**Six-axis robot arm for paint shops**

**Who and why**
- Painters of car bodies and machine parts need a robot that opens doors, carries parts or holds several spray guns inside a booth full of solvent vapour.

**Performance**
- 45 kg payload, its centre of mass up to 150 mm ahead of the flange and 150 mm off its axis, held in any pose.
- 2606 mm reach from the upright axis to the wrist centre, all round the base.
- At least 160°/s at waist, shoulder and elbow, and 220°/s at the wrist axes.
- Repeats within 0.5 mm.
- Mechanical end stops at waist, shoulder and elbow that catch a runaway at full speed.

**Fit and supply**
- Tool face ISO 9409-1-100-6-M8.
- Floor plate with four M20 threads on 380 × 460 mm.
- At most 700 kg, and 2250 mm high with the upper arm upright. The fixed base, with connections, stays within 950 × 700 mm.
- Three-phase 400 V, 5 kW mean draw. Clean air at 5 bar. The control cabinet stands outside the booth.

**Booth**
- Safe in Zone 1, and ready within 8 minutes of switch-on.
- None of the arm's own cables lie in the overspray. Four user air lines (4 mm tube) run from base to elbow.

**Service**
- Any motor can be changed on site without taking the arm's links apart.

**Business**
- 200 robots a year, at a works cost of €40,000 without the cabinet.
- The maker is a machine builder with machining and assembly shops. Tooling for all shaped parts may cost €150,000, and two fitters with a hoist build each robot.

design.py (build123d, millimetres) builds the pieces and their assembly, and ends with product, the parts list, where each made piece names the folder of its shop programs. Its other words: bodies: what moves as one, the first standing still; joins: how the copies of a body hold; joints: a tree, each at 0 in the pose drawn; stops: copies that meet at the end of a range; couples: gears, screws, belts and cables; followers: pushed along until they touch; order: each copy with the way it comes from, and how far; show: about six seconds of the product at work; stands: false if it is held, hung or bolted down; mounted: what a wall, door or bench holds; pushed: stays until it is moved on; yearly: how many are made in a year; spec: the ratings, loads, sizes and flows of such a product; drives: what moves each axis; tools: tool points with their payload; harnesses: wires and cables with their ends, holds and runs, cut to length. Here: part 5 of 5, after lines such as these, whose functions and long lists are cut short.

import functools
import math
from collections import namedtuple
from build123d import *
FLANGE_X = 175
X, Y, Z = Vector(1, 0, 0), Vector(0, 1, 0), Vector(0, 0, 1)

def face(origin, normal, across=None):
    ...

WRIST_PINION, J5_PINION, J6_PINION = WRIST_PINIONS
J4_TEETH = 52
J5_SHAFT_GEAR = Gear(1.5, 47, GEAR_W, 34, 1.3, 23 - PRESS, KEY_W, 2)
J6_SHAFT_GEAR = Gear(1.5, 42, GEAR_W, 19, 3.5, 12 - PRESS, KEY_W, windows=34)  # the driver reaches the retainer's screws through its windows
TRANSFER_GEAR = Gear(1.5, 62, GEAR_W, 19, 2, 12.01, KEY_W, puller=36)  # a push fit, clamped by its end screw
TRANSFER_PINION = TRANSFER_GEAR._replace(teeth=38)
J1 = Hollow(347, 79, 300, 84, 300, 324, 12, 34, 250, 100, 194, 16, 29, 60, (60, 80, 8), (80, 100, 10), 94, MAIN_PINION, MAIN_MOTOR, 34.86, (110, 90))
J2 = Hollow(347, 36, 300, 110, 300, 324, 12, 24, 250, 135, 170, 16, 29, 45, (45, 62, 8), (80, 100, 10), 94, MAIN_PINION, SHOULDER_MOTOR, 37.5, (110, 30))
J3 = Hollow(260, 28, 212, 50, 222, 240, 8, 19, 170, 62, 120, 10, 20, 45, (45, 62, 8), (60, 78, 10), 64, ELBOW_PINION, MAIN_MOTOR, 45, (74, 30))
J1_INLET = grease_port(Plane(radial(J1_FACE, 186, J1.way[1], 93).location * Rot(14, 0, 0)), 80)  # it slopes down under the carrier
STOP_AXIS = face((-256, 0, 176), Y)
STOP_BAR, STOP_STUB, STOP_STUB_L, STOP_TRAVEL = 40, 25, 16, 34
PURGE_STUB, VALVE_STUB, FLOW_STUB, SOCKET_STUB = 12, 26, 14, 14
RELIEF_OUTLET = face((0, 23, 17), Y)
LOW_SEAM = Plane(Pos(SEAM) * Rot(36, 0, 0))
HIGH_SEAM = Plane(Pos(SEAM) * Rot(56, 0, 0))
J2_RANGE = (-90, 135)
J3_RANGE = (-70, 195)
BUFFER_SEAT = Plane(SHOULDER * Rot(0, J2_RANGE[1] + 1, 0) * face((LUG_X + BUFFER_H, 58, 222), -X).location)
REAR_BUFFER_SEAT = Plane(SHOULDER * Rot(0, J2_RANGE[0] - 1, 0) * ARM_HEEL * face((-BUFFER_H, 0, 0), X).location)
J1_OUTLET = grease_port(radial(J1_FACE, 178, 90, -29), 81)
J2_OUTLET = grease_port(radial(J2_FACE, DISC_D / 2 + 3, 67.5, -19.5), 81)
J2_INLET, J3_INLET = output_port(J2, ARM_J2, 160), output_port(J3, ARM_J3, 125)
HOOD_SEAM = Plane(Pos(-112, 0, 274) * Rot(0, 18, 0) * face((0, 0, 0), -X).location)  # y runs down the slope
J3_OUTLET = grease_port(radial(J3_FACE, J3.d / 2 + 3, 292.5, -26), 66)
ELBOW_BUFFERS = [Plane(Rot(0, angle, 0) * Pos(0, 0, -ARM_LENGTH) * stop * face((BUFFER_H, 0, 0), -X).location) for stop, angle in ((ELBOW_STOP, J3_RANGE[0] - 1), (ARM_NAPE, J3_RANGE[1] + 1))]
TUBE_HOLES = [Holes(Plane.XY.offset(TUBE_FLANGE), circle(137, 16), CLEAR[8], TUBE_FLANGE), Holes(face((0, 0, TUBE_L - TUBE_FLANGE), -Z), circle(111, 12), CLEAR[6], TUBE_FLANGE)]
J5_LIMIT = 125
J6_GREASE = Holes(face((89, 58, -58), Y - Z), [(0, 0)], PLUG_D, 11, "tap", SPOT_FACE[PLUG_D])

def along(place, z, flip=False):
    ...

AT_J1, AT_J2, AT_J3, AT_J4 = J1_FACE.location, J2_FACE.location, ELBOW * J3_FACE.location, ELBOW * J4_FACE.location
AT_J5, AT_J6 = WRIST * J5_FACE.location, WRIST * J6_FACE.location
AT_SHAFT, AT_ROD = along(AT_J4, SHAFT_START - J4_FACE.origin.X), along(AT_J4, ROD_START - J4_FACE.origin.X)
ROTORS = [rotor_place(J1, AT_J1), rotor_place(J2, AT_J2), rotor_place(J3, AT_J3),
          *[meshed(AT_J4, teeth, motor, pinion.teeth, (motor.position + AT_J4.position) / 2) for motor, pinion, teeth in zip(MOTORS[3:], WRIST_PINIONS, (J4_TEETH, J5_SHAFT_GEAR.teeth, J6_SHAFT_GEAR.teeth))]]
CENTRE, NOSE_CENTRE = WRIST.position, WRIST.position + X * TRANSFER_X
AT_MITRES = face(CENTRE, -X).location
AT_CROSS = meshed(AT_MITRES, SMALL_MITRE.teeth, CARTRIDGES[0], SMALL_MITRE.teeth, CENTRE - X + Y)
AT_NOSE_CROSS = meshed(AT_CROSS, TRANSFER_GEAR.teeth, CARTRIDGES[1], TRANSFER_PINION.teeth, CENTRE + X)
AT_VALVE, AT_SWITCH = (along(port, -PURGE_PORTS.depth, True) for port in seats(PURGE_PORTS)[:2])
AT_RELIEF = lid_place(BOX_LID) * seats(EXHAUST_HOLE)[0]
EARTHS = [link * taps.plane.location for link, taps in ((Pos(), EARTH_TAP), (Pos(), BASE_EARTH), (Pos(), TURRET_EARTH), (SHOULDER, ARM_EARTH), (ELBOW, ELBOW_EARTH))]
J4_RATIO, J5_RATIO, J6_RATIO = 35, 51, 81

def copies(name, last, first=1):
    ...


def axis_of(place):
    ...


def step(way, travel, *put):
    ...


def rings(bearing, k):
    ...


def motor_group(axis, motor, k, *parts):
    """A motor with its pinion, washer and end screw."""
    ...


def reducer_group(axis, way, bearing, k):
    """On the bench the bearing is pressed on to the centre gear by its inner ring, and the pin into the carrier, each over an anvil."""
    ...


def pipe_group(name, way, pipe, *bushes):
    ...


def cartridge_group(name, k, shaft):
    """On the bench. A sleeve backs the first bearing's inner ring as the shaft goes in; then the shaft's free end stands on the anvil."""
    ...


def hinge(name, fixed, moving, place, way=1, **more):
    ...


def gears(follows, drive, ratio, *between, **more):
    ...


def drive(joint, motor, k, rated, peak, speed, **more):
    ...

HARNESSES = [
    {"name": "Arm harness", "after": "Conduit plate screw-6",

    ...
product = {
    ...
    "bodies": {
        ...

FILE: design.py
        "elbow": ["Elbow casing-1", "Elbow pipe seal-1", "Elbow gear bearing outer ring-1", "J3 reducer case-1", *copies("J3 case screw", 16), "J3 face seal-1",
            "Grease plug-5", "Main motor stator-2", "Main motor brake-2", "Main motor encoder-2", *copies("Main motor screw", 8, 5), "Long clip post-2",
            "Arm cable clip-4", "Clip screw-5", "Stop buffer-2", "Small bearing outer ring-1", "Wrist motor stator-1", "Wrist motor brake-1", "Wrist motor encoder-1",
            *copies("Wrist motor screw", 4), "Wrist motor stator-2", "Wrist motor brake-2", "Wrist motor encoder-2", *copies("Wrist motor screw", 8, 5), "Wrist motor stator-3",
            "Wrist motor brake-3", "Wrist motor encoder-3", *copies("Wrist motor screw", 12, 9), "J4 reducer case-1", *copies("J4 case screw", 16), "Grease plug-9", "Grease plug-10",
            "Purge diffuser-1", "Port gasket-1", "Port plate-1", *copies("Air fitting", 4), *copies("Fitting nut", 4), *copies("Port plate screw", 6), "Side gasket-1",
            "Elbow side cover-1", *copies("Elbow side cover screw", 10), "Hood gasket-1", "Elbow hood-1", *copies("Elbow hood screw", 9),
            "Stop buffer-3", "Blanking screw-4", "Grease plug-11", "Earth screw-5", "Earth washer-5", "Rod retainer-1", *copies("Retainer screw", 3)],
        "J3 centre gear": ["Elbow gear bearing inner ring-1", "J3 centre gear-1"],
        "J3 rotor": ["Main motor rotor-2", "Elbow pinion-1", "Pinion washer-3", "Pinion screw-3"],
        "J6 shaft": ["Small bearing inner ring-1", "J6 drive rod-1", "Gear key-1", "J6 shaft gear-1", "Gear key-4", "Small mitre gear-1", *copies("Small shim", 2), *copies("Rod circlip", 3),
            "J6 spline sleeve-1", "J6 stub shaft-1", "Small bearing inner ring-6", "Steady bearing inner ring-1"],
        "J6 rotor": ["Wrist motor rotor-1", "J6 pinion-1", "End washer-1", "Wrist pinion screw-1"],
        "J5 shaft": ["J5 drive tube-1", "J5 tube extension-1", "Needle bearing-1", "Needle bearing-2", "Gear key-2", "J5 shaft gear-1", "Tube bearing inner ring-1", "Tube bearing inner ring-2",
            "Gear key-3", "Large mitre gear-1", *copies("Rod seal", 2), *copies("Large shim", 2), *copies("Tube circlip", 2), "J5 spline sleeve-1", "J5 quill-1", *copies("Quill bearing inner ring", 2),
            "Small bearing outer ring-6", "Steady bearing outer ring-1"],
        "J5 rotor": ["Wrist motor rotor-2", "J5 pinion-1", "End washer-2", "Wrist pinion screw-2"],
        "J4 rotor": ["Wrist motor rotor-3", "Wrist pinion-1", "End washer-3", "Wrist pinion screw-3"],
        "J4 input gear": ["Tube bearing outer ring-1", "J4 input gear-1"],
        "forearm": ["J4 reducer carrier-1", "Forearm tube-1", *copies("Tube root screw", 16), *copies("Clamp seat screw", 2), "Wrist neck-1", "Neck seal-1", "Tube bearing outer ring-2",
            *copies("Neck screw", 12), "End cap-1", "J5 reducer carrier-1", *copies("J5 carrier screw", 6), "Cheek bearing inner ring-1", "Bearing cartridge-1",
            "Small bearing outer ring-2", "Small bearing outer ring-3", *copies("Cartridge screw", 4), "Carrier seal-1", *copies("Quill bearing outer ring", 2), *copies("Wrist diamond pin", 3), "Grease plug-12"],
        "wrist": ["Wrist housing-1", "J5 reducer case-1", *copies("J5 case screw", 16), "J5 cover-1", *copies("J5 cover screw", 8), "Grease plug-7", "Cheek bearing outer ring-1",
            "Bearing cartridge-2", "Small bearing outer ring-4", "Small bearing outer ring-5", *copies("Cartridge screw", 8, 5), "Transfer gasket-1", "Transfer cover-1",
            *copies("Transfer cover screw", 8), "J6 reducer case-1", *copies("J6 case screw", 12), "Grease plug-8", "Grease plug-13", "Cheek retainer-1", *copies("Retainer screw", 7, 4)],
        "J5 input": ["J5 reducer input-1", "Large mitre gear-2"],
        "cross shaft": ["Small bearing inner ring-2", "Small bearing inner ring-3", "Cross shaft-1", "Gear key-5", "Gear key-6", "Small mitre gear-2", "Transfer gear-1",
            *copies("Small shim", 4, 3), "End washer-4", "Cross shaft screw-1"],
        "nose shaft": ["Small bearing inner ring-4", "Small bearing inner ring-5", "Cross shaft-2", "Gear key-7", "Gear key-8", "Small mitre gear-3", "Transfer pinion-1",
            *copies("Small shim", 6, 5), "End washer-5", "Cross shaft screw-2"],
        "flange": ["J6 reducer carrier-1", "Tool flange-1", *copies("Flange screw", 6), "Wrist diamond pin-4", "Grease plug-14"],
        "J6 input": ["J6 reducer input-1", "Small mitre gear-4"],
    },
    # Bearing bores, keys, lip seals and the end cap are drawn at their nominal sizes and grip by their makers' tolerances; the tube bearings are a push fit, and the face seals are stretched on
    # The outer rings of the main and elbow gear bearings are glued with an oil-proof anaerobic retaining compound of medium strength, which a puller breaks.
    "joins": [
        ["Main pipe seal-1", "Turret-1", "press"], ["Main gear bearing outer ring-1", "Turret-1", "glue"], ["Main gear bearing inner ring-1", "J1 centre gear-1", "press"],
        ["Shoulder pipe seal-1", "Turret-1", "press"], ["Main gear bearing outer ring-2", "Turret-1", "glue"], ["Main gear bearing inner ring-2", "J2 centre gear-1", "press"],
        ["J2 face seal-1", "J2 reducer case-1", "press"], ["Elbow pipe seal-1", "Elbow casing-1", "press"], ["Elbow gear bearing outer ring-1", "Elbow casing-1", "glue"],
        ["Elbow gear bearing inner ring-1", "J3 centre gear-1", "press"], ["J3 face seal-1", "J3 reducer case-1", "press"],
        ["Small bearing outer ring-1", "Elbow casing-1", "press"], ["Small bearing inner ring-1", "J6 drive rod-1", "press"], ["Gear key-1", "J6 drive rod-1", "press"],
        ["J6 shaft gear-1", "J6 drive rod-1", "press"], ["J5 tube extension-1", "J5 drive tube-1", "press"], ["Needle bearing-1", "J5 drive tube-1", "press"],
        ["Needle bearing-2", "J5 quill-1", "press"], ["Gear key-2", "J5 drive tube-1", "press"], ["J5 shaft gear-1", "J5 drive tube-1", "press"],
        ["Tube bearing outer ring-1", "J4 input gear-1", "press"], ["Tube bearing inner ring-1", "J5 drive tube-1", "press"], ["Neck seal-1", "Wrist neck-1", "press"],
        ["Tube bearing outer ring-2", "J4 reducer carrier-1", "press"], ["Tube bearing inner ring-2", "J5 drive tube-1", "press"], ["Gear key-3", "J5 quill-1", "press"],
        ["Large mitre gear-1", "J5 quill-1", "press"], ["Gear key-4", "J6 stub shaft-1", "press"], ["Small mitre gear-1", "J6 stub shaft-1", "press"],
        ["End cap-1", "Wrist neck-1", "press"], ["Large mitre gear-2", "J5 reducer input-1", "press"], ["Cheek bearing outer ring-1", "Wrist housing-1", "press"],
        ["Small bearing outer ring-2", "Bearing cartridge-1", "press"],
        ["Small bearing inner ring-2", "Cross shaft-1", "press"], ["Small bearing outer ring-3", "Bearing cartridge-1", "press"],
        ["Small bearing inner ring-3", "Cross shaft-1", "press"], ["Gear key-5", "Cross shaft-1", "press"], ["Gear key-6", "Cross shaft-1", "press"],
        ["Small mitre gear-2", "Cross shaft-1", "press"], ["Small bearing outer ring-4", "Bearing cartridge-2", "press"],
        ["Small bearing inner ring-4", "Cross shaft-2", "press"], ["Small bearing outer ring-5", "Bearing cartridge-2", "press"],
        ["Small bearing inner ring-5", "Cross shaft-2", "press"], ["Gear key-7", "Cross shaft-2", "press"], ["Gear key-8", "Cross shaft-2", "press"],
        ["Small mitre gear-3", "Cross shaft-2", "press"], ["Small mitre gear-4", "J6 reducer input-1", "press"],
        ["Main pinion-1", "Main motor rotor-1", "press"], ["Main pinion-2", "Shoulder motor rotor-1", "press"], ["Elbow pinion-1", "Main motor rotor-2", "press"],
        ["J6 pinion-1", "Wrist motor rotor-1", "press"], ["J5 pinion-1", "Wrist motor rotor-2", "press"], ["Wrist pinion-1", "Wrist motor rotor-3", "press"],
        ["Rod seal-1", "J5 drive tube-1", "press"], ["Rod seal-2", "J5 quill-1", "press"], ["Carrier seal-1", "J4 reducer carrier-1", "press"],
        ["Steady bearing outer ring-1", "J5 drive tube-1", "press"], *[[buffer, "Stop bar-1", "press"] for buffer in copies("Buffer ring", 2)],
        ["J5 spline sleeve-1", "J5 tube extension-1", "glue"], ["J6 spline sleeve-1", "J6 drive rod-1", "glue"],
        ["Small bearing outer ring-6", "Large mitre gear-1", "press"], ["Small bearing inner ring-6", "J6 stub shaft-1", "press"],
        *[[ring, seat, "press"] for k in (1, 2) for ring, seat in zip(rings("Quill bearing", k), ("Wrist neck-1", "J5 quill-1"))],
        ["Rod circlip-1", "J6 drive rod-1", "snap"], ["Rod circlip-2", "J6 stub shaft-1", "snap"], ["Tube circlip-1", "J5 drive tube-1", "snap"], ["Tube circlip-2", "J5 quill-1", "snap"],
        *[[f"Main diamond pin-{k}", f"J{k} reducer carrier-1", "press"] for k in (1, 2, 3)],
        *[[dowel, seat, "press"] for dowel, seat in zip(copies("Wrist diamond pin", 4), ("J4 reducer carrier-1", "Wrist neck-1", "J5 reducer carrier-1", "J6 reducer carrier-1"))],
        *[[bush, f"{joint} cable pipe-1", "press"] for joint in ("Main", "Shoulder", "Elbow") for bush in copies(f"{joint} pipe bush", 2)],
    ],

    "joints": [
        hinge("J1", "base", "turret", AT_J1, -1, range=[-180, 180]),
        hinge("J2", "turret", "inner arm", AT_J2, range=list(J2_RANGE)),
        hinge("J3", "inner arm", "elbow", AT_J3, -1, range=list(J3_RANGE)),
        hinge("J4", "elbow", "forearm", AT_J4, range=[-400, 400]),
        hinge("J5", "forearm", "wrist", face(CENTRE, -Y).location, range=[-J5_LIMIT, J5_LIMIT]),
        hinge("J6", "wrist", "flange", AT_J6, range=[-400, 400]),
        {"name": "stop slider", "type": "slide", "on": "base", "moves": "stop slider", "at": list(STOP_AXIS.origin), "axis": list(STOP_AXIS.z_dir), "range": [-STOP_TRAVEL, STOP_TRAVEL]},
        hinge("J1 centre gear", "turret", "J1 centre gear", AT_J1),
        hinge("J2 centre gear", "turret", "J2 centre gear", AT_J2),
        hinge("J3 centre gear", "elbow", "J3 centre gear", AT_J3),
        hinge("J4 input gear", "elbow", "J4 input gear", AT_J4),
        hinge("J5 input", "forearm", "J5 input", AT_J5),
        hinge("J5 shaft", "forearm", "J5 shaft", AT_SHAFT),
        hinge("J6 input", "wrist", "J6 input", AT_J6),
        hinge("nose shaft", "wrist", "nose shaft", AT_NOSE_CROSS),
        hinge("cross shaft", "wrist", "cross shaft", AT_CROSS),  # on the J5 axis; its bearings sit in the neck's cartridge
        hinge("J6 shaft", "elbow", "J6 shaft", AT_ROD),  # the casing's bearing locates it; the needle and steady bearings in the J5 tube only guide it
        *[hinge(f"J{k + 1} rotor", "turret" if k < 2 else "elbow", f"J{k + 1} rotor", rotor) for k, rotor in enumerate(ROTORS)],
    ],
    "stops": [{"joint": "stop slider", "at": side * STOP_TRAVEL, "between": ["Stop slider-1", buffer]} for side, buffer in zip((-1, 1), copies("Buffer ring", 2))],
    "followers": [{"joint": "stop slider", "between": ["Stop slider-1", "Stop dog-1"], "pushed": True}],
    # The wrist is a differential: the J5 shaft also turns with J4, and the J6 shaft with J4 and J5; the controller adds those turns to their motors.
    "couples": [
        gears("J1 centre gear", "J1", J1.ratio, "J1 centre gear-1", "J1 reducer carrier-1", unit=True),
        gears("J1 rotor", "J1 centre gear", -J1.teeth / J1.pinion.teeth, "Main pinion-1", "J1 centre gear-1"),
        gears("J2 centre gear", "J2", J2.ratio, "J2 centre gear-1", "J2 reducer carrier-1", unit=True),
        gears("J2 rotor", "J2 centre gear", -J2.teeth / J2.pinion.teeth, "Main pinion-2", "J2 centre gear-1"),
        gears("J3 centre gear", "J3", J3.ratio, "J3 centre gear-1", "J3 reducer carrier-1", unit=True),
        gears("J3 rotor", "J3 centre gear", -J3.teeth / J3.pinion.teeth, "Elbow pinion-1", "J3 centre gear-1"),
        gears("J4 input gear", "J4", J4_RATIO, "J4 input gear-1", "J4 reducer carrier-1", unit=True),
        gears("J4 rotor", "J4 input gear", -J4_TEETH / WRIST_PINION.teeth, "Wrist pinion-1", "J4 input gear-1"),
        gears("J5 input", "J5", J5_RATIO, "J5 reducer input-1", "J5 reducer carrier-1", unit=True),
        gears("J5 shaft", "J5 input", 1, "Large mitre gear-1", "Large mitre gear-2"),
        gears("J5 rotor", "J5 shaft", -J5_SHAFT_GEAR.teeth / J5_PINION.teeth, "J5 pinion-1", "J5 shaft gear-1"),
        gears("J6 input", "J6", J6_RATIO, "J6 reducer input-1", "J6 reducer carrier-1", unit=True),
        gears("nose shaft", "J6 input", -1, "Small mitre gear-3", "Small mitre gear-4"),
        gears("cross shaft", "nose shaft", -TRANSFER_PINION.teeth / TRANSFER_GEAR.teeth, "Transfer gear-1", "Transfer pinion-1"),
        gears("J6 shaft", "cross shaft", 1, "Small mitre gear-1", "Small mitre gear-2"),
        gears("J6 rotor", "J6 shaft", -J6_SHAFT_GEAR.teeth / J6_PINION.teeth, "J6 pinion-1", "J6 shaft gear-1"),
    ],
    # Rated: the motor's torque through the gearing at about 80%, or the reducer's rating where that is less.
    "drives": [
        drive("J1", "Main motor", 1, 1300, 4000, 180),
        drive("J2", "Shoulder motor", 1, 3600, 9000, 180),
        drive("J3", "Main motor", 2, 1200, 2940, 180),
        drive("J4", "Wrist motor", 3, 230, 690, 250),
        drive("J5", "Wrist motor", 2, 230, 610, 250, **{"with": "J4"}),
        drive("J6", "Wrist motor", 1, 160, 410, 360, **{"with": "J5"}),  # and with J4
    ],
    "tools": [{"on": "Tool flange-1", "at": list(CENTRE + X * FLANGE_X), "payload_kg": 45}],
    "harnesses": HARNESSES,
    # Cap screws are class 12.9, the bright ones plated, and get threadlocker; the earth screws, which must conduct, are locked by their serrated spring washers.
    # Flange sealant closes the machined joints of reducers, motors, pipes, tube, cartridges and J5 cover; the gear rooms are filled with grease
    "order": [
        {"put": ["Turret-1"]},
        step(-Z, 70, "Main pipe seal-1"),
        reducer_group(1, Z, "Main gear bearing", 1),
        step(-Z, 80, "@J1 reducer"),
        step(-Z, 56, *copies("J1 case screw", 16)),
        step(-Z, 16, *copies("Blanking screw", 2)),
        step(Z, 16, "Blanking screw-3"),
        step(-Z, 30, "Stop dog-1"),
        step(-Z, 46, *copies("Dog screw", 2)),
        {"group": "J1 stop", "steps": [
            {"put": ["Stop bar-1"]},
            step(-Y, 200, "Stop slider-1"),
            *[step(way, 110, f"{part}-{k}") for part in ("Buffer ring", "Crush tube") for k, way in ((1, -Y), (2, Y))]]},
        {"group": "base", "steps": [
            {"put": ["Base-1"]},
            step(Z, 80, "@J1 stop"),
            step(Z, 60, *copies("Stop bar screw", 2)),
            step(Z, 20, "Stop cover-1"),
            step(Z, 18, *copies("Stop cover screw", 4))]},
        step(-Z, 80, "@base"),
        step(-Z, 61, *copies("J1 output screw", 12)),
        pipe_group("J1 pipe", -Z, "Main cable pipe-1", *copies("Main pipe bush", 2)),
        step(-Z, 220, "@J1 pipe"),
        step(-Z, 18, *copies("Pipe screw", 4)),
        *[step(way.plane.z_dir, 15, plug) for (way, _), plug in zip((J1_OUTLET, J1_INLET, J2_OUTLET), copies("Grease plug", 3))],
        step(Y, 70, "Shoulder pipe seal-1"),
        reducer_group(2, -Y, "Main gear bearing", 2),
        step(Y, 80, "@J2 reducer"),
        step(Y, 46, *copies("J2 case screw", 16)),
        step(Y, 80, "J2 face seal-1"),
        motor_group(1, "Main motor", 1, "Main pinion-1", "Pinion washer-1", "Pinion screw-1"),
        {"put": ["@J1 motor"], "path": [[0, 0, 66], [-10, 4.5, 0], [0, 0, 290]]},
        step(Z, 330, *copies("Main motor screw", 4)),
        step(Z, 12, "Short clip post-1"),
        step(Z, 10, "Trunk cable clip-1"),
        step(Z, 16, "Clip screw-1"),
        motor_group(2, "Shoulder motor", 1, "Main pinion-2", "Pinion washer-2", "Pinion screw-2"),
        {"put": ["@J2 motor"], "path": [[0, -66, 0], [0, -250, 60]]},
        step(-Y, 300, *copies("Shoulder motor screw", 4)),
        step(-Y, 12, "Long clip post-1"),
        step(-Y, 10, "Arm cable clip-1"),
        step(-Y, 16, "Clip screw-2"),
        step(axis_of(BUFFER_SEAT.location), 20, "Stop buffer-1"),
        step(REAR_BUFFER_SEAT.z_dir, 20, "Stop buffer-4"),
        step(Y, 130, "Inner arm-1"),
        step(J2_INLET[0].plane.z_dir, 15, "Grease plug-4"),
        step(J3_INLET[0].plane.z_dir, 15, "Grease plug-6"),
        step(Y, 61, *copies("J2 output screw", 12)),
        pipe_group("J2 pipe", Y, "Shoulder cable pipe-1", *copies("Shoulder pipe bush", 2)),
        step(Y, 300, "@J2 pipe"),
        step(Y, 18, *copies("Pipe screw", 8, 5)),
        step(Y, 12, "Short clip post-2"),
        step(Y, 10, "Arm cable clip-2"),
        step(Y, 16, "Clip screw-3"),
        step(Y, 12, "Short clip post-3"),
        step(Y, 10, "Arm cable clip-3"),
        step(Y, 16, "Clip screw-4"),
        reducer_group(3, -Y, "Elbow gear bearing", 1),
        {"group": "elbow", "steps": [
            {"put": ["Elbow casing-1"]},
            step(Y, 70, "Elbow pipe seal-1"),
            step(Y, 80, "@J3 reducer"),
            step(Y, 41, *copies("J3 case screw", 16)),
            step(Y, 80, "J3 face seal-1")]},
        step(-Y, 80, "@elbow"),
        step(Y, 41, *copies("J3 output screw", 12)),
        pipe_group("J3 pipe", Y, "Elbow cable pipe-1", *copies("Elbow pipe bush", 2)),
        step(Y, 220, "@J3 pipe"),
        step(Y, 18, *copies("Pipe screw", 12, 9)),
        step(J3_OUTLET[0].plane.z_dir, 15, "Grease plug-5"),
        motor_group(3, "Main motor", 2, "Elbow pinion-1", "Pinion washer-3", "Pinion screw-3"),
        step(-Y, 310, "@J3 motor"),
        step(-Y, 310, *copies("Main motor screw", 8, 5)),
        step(-Y, 12, "Long clip post-2"),
        step(-Y, 10, "Arm cable clip-4"),
        step(-Y, 16, "Clip screw-5"),
        *[step(seat.z_dir, 20, buffer) for seat, buffer in zip(ELBOW_BUFFERS, copies("Stop buffer", 3, 2))],
        {"group": "J6 shaft", "steps": [
            {"put": ["J6 drive rod-1"]},
            step(-X, 30, "Rod circlip-1"),
            step(Plane(AT_ROD).x_dir, 5, "Gear key-1"),
            step(-X, 30, "J6 shaft gear-1"),
            step(-X, 15, "Small shim-1"),
            step(-X, 15, "Rod retainer-1"),
            step(-X, 15, *rings("Small bearing", 1)),
            step(-X, 10, "Rod circlip-3")]},
        step(X, 100, "@J6 shaft"),
        step(X, 80, *copies("Retainer screw", 3)),
        motor_group(6, "Wrist motor", 1, "J6 pinion-1", "End washer-1", "Wrist pinion screw-1"),
        step(-X, 320, "@J6 motor"),
        step(-X, 320, *copies("Wrist motor screw", 4)),
        {"group": "J4 reducer", "steps": [
            {"put": ["J4 reducer carrier-1", "J4 reducer case-1", "J4 input gear-1"]},
            step(-X, 15, *rings("Tube bearing", 1)),
            step(X, 30, *rings("Tube bearing", 2)),
            step(X, 12, "Wrist diamond pin-1")]},
        {"group": "J5 shaft", "steps": [
            {"put": ["J5 drive tube-1"]},
            step(X, 60, *rings("Steady bearing", 1)),
            step(X, 60, "J5 tube extension-1"),
            step(-X, 20, "Rod seal-1"),
            step(-X, 20, "Needle bearing-1"),
            step(Plane(AT_SHAFT).x_dir, 5, "Gear key-2"),
            step(-X, 30, "J5 shaft gear-1"),
            step(X, 1000, "Large shim-1"),
            step(X, 1200, "@J4 reducer"),
            step(X, 900, "Tube circlip-1"),
            step(X, 900, "Carrier seal-1")]},
        step(X, 1200, "@J5 shaft"),
        step(X, 51, *copies("J4 case screw", 16)),
        motor_group(5, "Wrist motor", 2, "J5 pinion-1", "End washer-2", "Wrist pinion screw-2"),
        step(-X, 320, "@J5 motor"),
        step(-X, 320, *copies("Wrist motor screw", 8, 5)),
        motor_group(4, "Wrist motor", 3, "Wrist pinion-1", "End washer-3", "Wrist pinion screw-3"),
        step(-X, 340, "@J4 motor"),
        step(-X, 340, *copies("Wrist motor screw", 12, 9)),
        step(X, 60, "J6 spline sleeve-1"),
        step(X, 30, "J5 spline sleeve-1"),
        step(X, 1050, "Forearm tube-1"),
        step(X, 36, *copies("Tube root screw", 16)),
        step(Z, 18, *copies("Clamp seat screw", 2)),
        {"group": "stub shaft", "steps": [
            {"put": ["J6 stub shaft-1"]},
            step(X, 30, "Rod circlip-2"),
            step(X, 30, *rings("Small bearing", 6)),
            step(X, 20, "Small shim-2"),
            step(Plane(AT_MITRES).x_dir, 5, "Gear key-4"),
            step(X, 25, "Small mitre gear-1")]},
        {"group": "quill", "steps": [
            {"put": ["J5 quill-1"]},
            step(-X, 20, "Needle bearing-2"),
            step(-X, 10, "Rod seal-2"),
            step(Plane(AT_MITRES).x_dir, 5, "Gear key-3"),
            step(X, 30, "Large mitre gear-1"),
            step(-X, 120, "Large shim-2"),
            step(-X, 120, *rings("Quill bearing", 1)),
            step(X, 180, "@stub shaft")]},
        {"group": "J5 reducer", "steps": [
            {"put": ["J5 reducer case-1", "J5 reducer carrier-1", "J5 reducer input-1"]},
            step(Y, 12, "Wrist diamond pin-3"),
            step(Y, 40, "Large mitre gear-2")]},
        cartridge_group("cross shaft", 1, AT_CROSS),
        cartridge_group("nose shaft", 2, AT_NOSE_CROSS),
        {"group": "J6 reducer", "steps": [
            {"put": ["J6 reducer case-1", "J6 reducer carrier-1", "J6 reducer input-1"]},
            step(X, 12, "Wrist diamond pin-4"),
            step(-X, 25, "Small mitre gear-4")]},
        {"group": "wrist", "steps": [
            {"put": ["Wrist neck-1"]},
            step(-X, 12, "Wrist diamond pin-2"),
            step(X, 250, "@quill"),
            step(-X, 80, *rings("Quill bearing", 2)),
            step(-X, 80, "Tube circlip-2"),
            step(-X, 70, "Neck seal-1"),
            step(X, 30, "End cap-1"),
            step(Y, 15, "Grease plug-12"),
            step(X, 160, "Wrist housing-1"),
            step(-Y, 90, "@J5 reducer"),
            step(-Y, 31, *copies("J5 case screw", 16)),
            step(-Y, 66, *copies("J5 carrier screw", 6)),
            step(-Y, 20, "J5 cover-1"),
            step(-Y, 18, *copies("J5 cover screw", 8)),
            step(-Y, 15, "Grease plug-7"),
            step(Y, 40, *rings("Cheek bearing", 1)),
            step(Y, 40, "Cheek retainer-1"),
            step(Y, 30, *copies("Retainer screw", 7, 4)),
            step(Y, 70, "@cross shaft"),
            step(Y, 26, *copies("Cartridge screw", 4)),
            step(Y, 70, "@nose shaft"),
            step(Y, 26, *copies("Cartridge screw", 8, 5)),
            step(Y, 25, "Transfer gear-1"),
            step(Y, 25, "Transfer pinion-1"),
            step(Y, 10, *copies("End washer", 5, 4)),
            step(Y, 18, *copies("Cross shaft screw", 2)),
            step(Y, 20, "Transfer gasket-1"),
            step(Y, 30, "Transfer cover-1"),
            step(Y, 18, *copies("Transfer cover screw", 8)),
            step(Y, 15, "Grease plug-13"),
            step(X, 50, "@J6 reducer"),
            step(X, 26, *copies("J6 case screw", 12)),
            step(X, 15, "Grease plug-14"),
            step(X, 20, "Tool flange-1"),
            step(X, 26, *copies("Flange screw", 6)),
            step(J6_GREASE.plane.z_dir, 15, "Grease plug-8")]},
        step(X, 60, "@wrist"),
        *[{"put": [name], "path": [[-26, 0, 0], [0, x, -y]]} for name, (x, y) in zip(copies("Neck screw", 12), TUBE_HOLES[1].at)],
        step(Y, 15, "Grease plug-11"),
        step(-Y, 16, "Blanking screw-4"),
        step(-Y, 15, "Grease plug-9"),
        step(-Y, 15, "Grease plug-10"),
        step(Y, 12, "Purge diffuser-1"),
        step(X, 20, "Port gasket-1"),
        {"group": "port plate", "steps": [
            {"put": ["Port plate-1"]},
            step(X, 20, *copies("Air fitting", 4)),
            step(-X, 15, *copies("Fitting nut", 4))]},
        step(X, 30, "@port plate"),
        step(X, 18, *copies("Port plate screw", 6)),
        step(-X, 20, "Duct gasket-1"),
        step(-X, 30, "Box plate-1"),
        step(-X, 20, "Duct gasket-2"),
        step(-X, 30, "Purge box-1"),
        step(-X, 46, *copies("Box screw", 4)),
        step(Z, 12, "Short clip post-4"),
        step(Z, 10, "Trunk cable clip-2"),
        step(Z, 16, "Clip screw-6"),
        step(Y, 20, *copies("Air fitting", 8, 5)),
        step(Z, 15, *copies("Board post", 6)),
        step(Z, 160, "Encoder board-1"),
        step(Z, 14, *copies("Board screw", 6)),
        step(Z, 160, "Backup battery-1"),
        step(Z, 16, *copies("Battery screw", 2)),
        step(Z, 160, "Terminal block-1"),
        step(Z, 16, *copies("Block screw", 2)),
        step(Y, 20, "Purge regulator-1"),
        step(-Y, 20, "Pressure switch-1"),
        step(-Y, 30, "Purge valve-1"),
        step(Y, 20, "Purge socket-1"),
        step(-Y, 20, "Conduit gasket-1"),
        {"group": "conduit plate", "steps": [
            {"put": ["Conduit plate-1"]},
            step(-Y, 40, "Base connector-1"),
            step(-Y, 14, *copies("Connector screw", 4))]},
        step(-Y, 40, "@conduit plate"),
        step(-Y, 18, *copies("Conduit plate screw", 6)),
        *[step(axis_of(boss), 16, f"Earth {part}-{k + 1}") for k, boss in enumerate(EARTHS) for part in ("washer", "screw")],
        step(-Z, 20, "Base gasket-1"),
        step(-Z, 30, "Base cover-1"),
        step(-Z, 18, *copies("Base cover screw", 12)),
        step(Z, 20, "Box gasket-1"),
        {"group": "box lid", "steps": [
            {"put": ["Box lid-1"]},
            step(Z, 10, "Relief valve-1"),
            step(-Z, 20, "Flow switch-1")]},
        step(Z, 45, "@box lid"),
        step(Z, 18, *copies("Box lid screw", 12)),
        step(Z, 20, "Motor lid gasket-1"),
        step(Z, 30, "Motor lid-1"),
        step(Z, 18, *copies("Motor lid screw", 8)),
        step(LOW_SEAM.z_dir, 20, "Lower cover gasket-1"),
        step(LOW_SEAM.z_dir, 20, "Upper cover gasket-1"),
        step(HIGH_SEAM.z_dir, 300, "Turret cover-1"),
        step(LOW_SEAM.z_dir, 22, *copies("Turret cover screw", 8)),
        step(HIGH_SEAM.z_dir, 22, *copies("Turret cover screw", 17, 9)),
        step(Y, 20, "Shoulder gasket-1"),
        step(Y, 30, "Shoulder cover-1"),
        step(Y, 18, *copies("Shoulder cover screw", 10)),
        step(Y, 20, "Elbow hub gasket-1"),
        step(Y, 30, "Elbow hub cover-1"),
        step(Y, 18, *copies("Elbow hub cover screw", 8)),
        step(Y, 20, "Hatch gasket-1"),
        step(Y, 30, "Arm hatch-1"),
        step(Y, 18, *copies("Arm hatch screw", 4)),
        step(Y, 20, "Hatch gasket-2"),
        step(Y, 30, "Arm hatch-2"),
        step(Y, 18, *copies("Arm hatch screw", 8, 5)),
        step(-Y, 20, "Side gasket-1"),
        step(-Y, 30, "Elbow side cover-1"),
        step(-Y, 22, *copies("Elbow side cover screw", 10)),
        step(HOOD_SEAM.z_dir, 20, "Hood gasket-1"),
        step(HOOD_SEAM.z_dir, 30, "Elbow hood-1"),
        step(HOOD_SEAM.z_dir, 22, *copies("Elbow hood screw", 9)),
        *[{"put": copies(part, last, last - 1), "path": [[0, 0, 60], [0, side * 140, 0]]} for part in ("Anchor washer", "Anchor screw") for last, side in ((2, -1), (4, 1))],
    ],
    "show": [
        {"move": {"J1": -40, "J2": 35, "J3": 10, "J5": -65}, "seconds": 1.3},
        {"move": {"J1": 45, "J4": 30, "J6": 180}, "seconds": 1.5},
        {"move": {"J2": -20, "J3": -35, "J4": -90, "J5": 70, "J6": -230}, "seconds": 1.5},
        {"move": {"J1": -30, "J3": 15, "J4": 90}, "seconds": 1.3},
        {"move": {"J1": 0, "J2": 0, "J3": 0, "J4": 0, "J5": 0, "J6": 0}, "seconds": 1.2},
    ],
    "stands": False,
    "mounted": ["Base-1", *copies("Anchor screw", 4)],  # the four M20 screws go into the site's floor plate
    "spec": {"grams": 590000, "volts": 400, "watts": 5000, "mates": [["Tool flange-1", "PCD 100"]],
             "flows": [{"of": "air", "bar": 0.04, "in": list(along(AT_VALVE, 2 - VALVE_STUB).position), "out": list(along(AT_RELIEF * RELIEF_OUTLET.location, -2).position), "bore": 4}]},
}
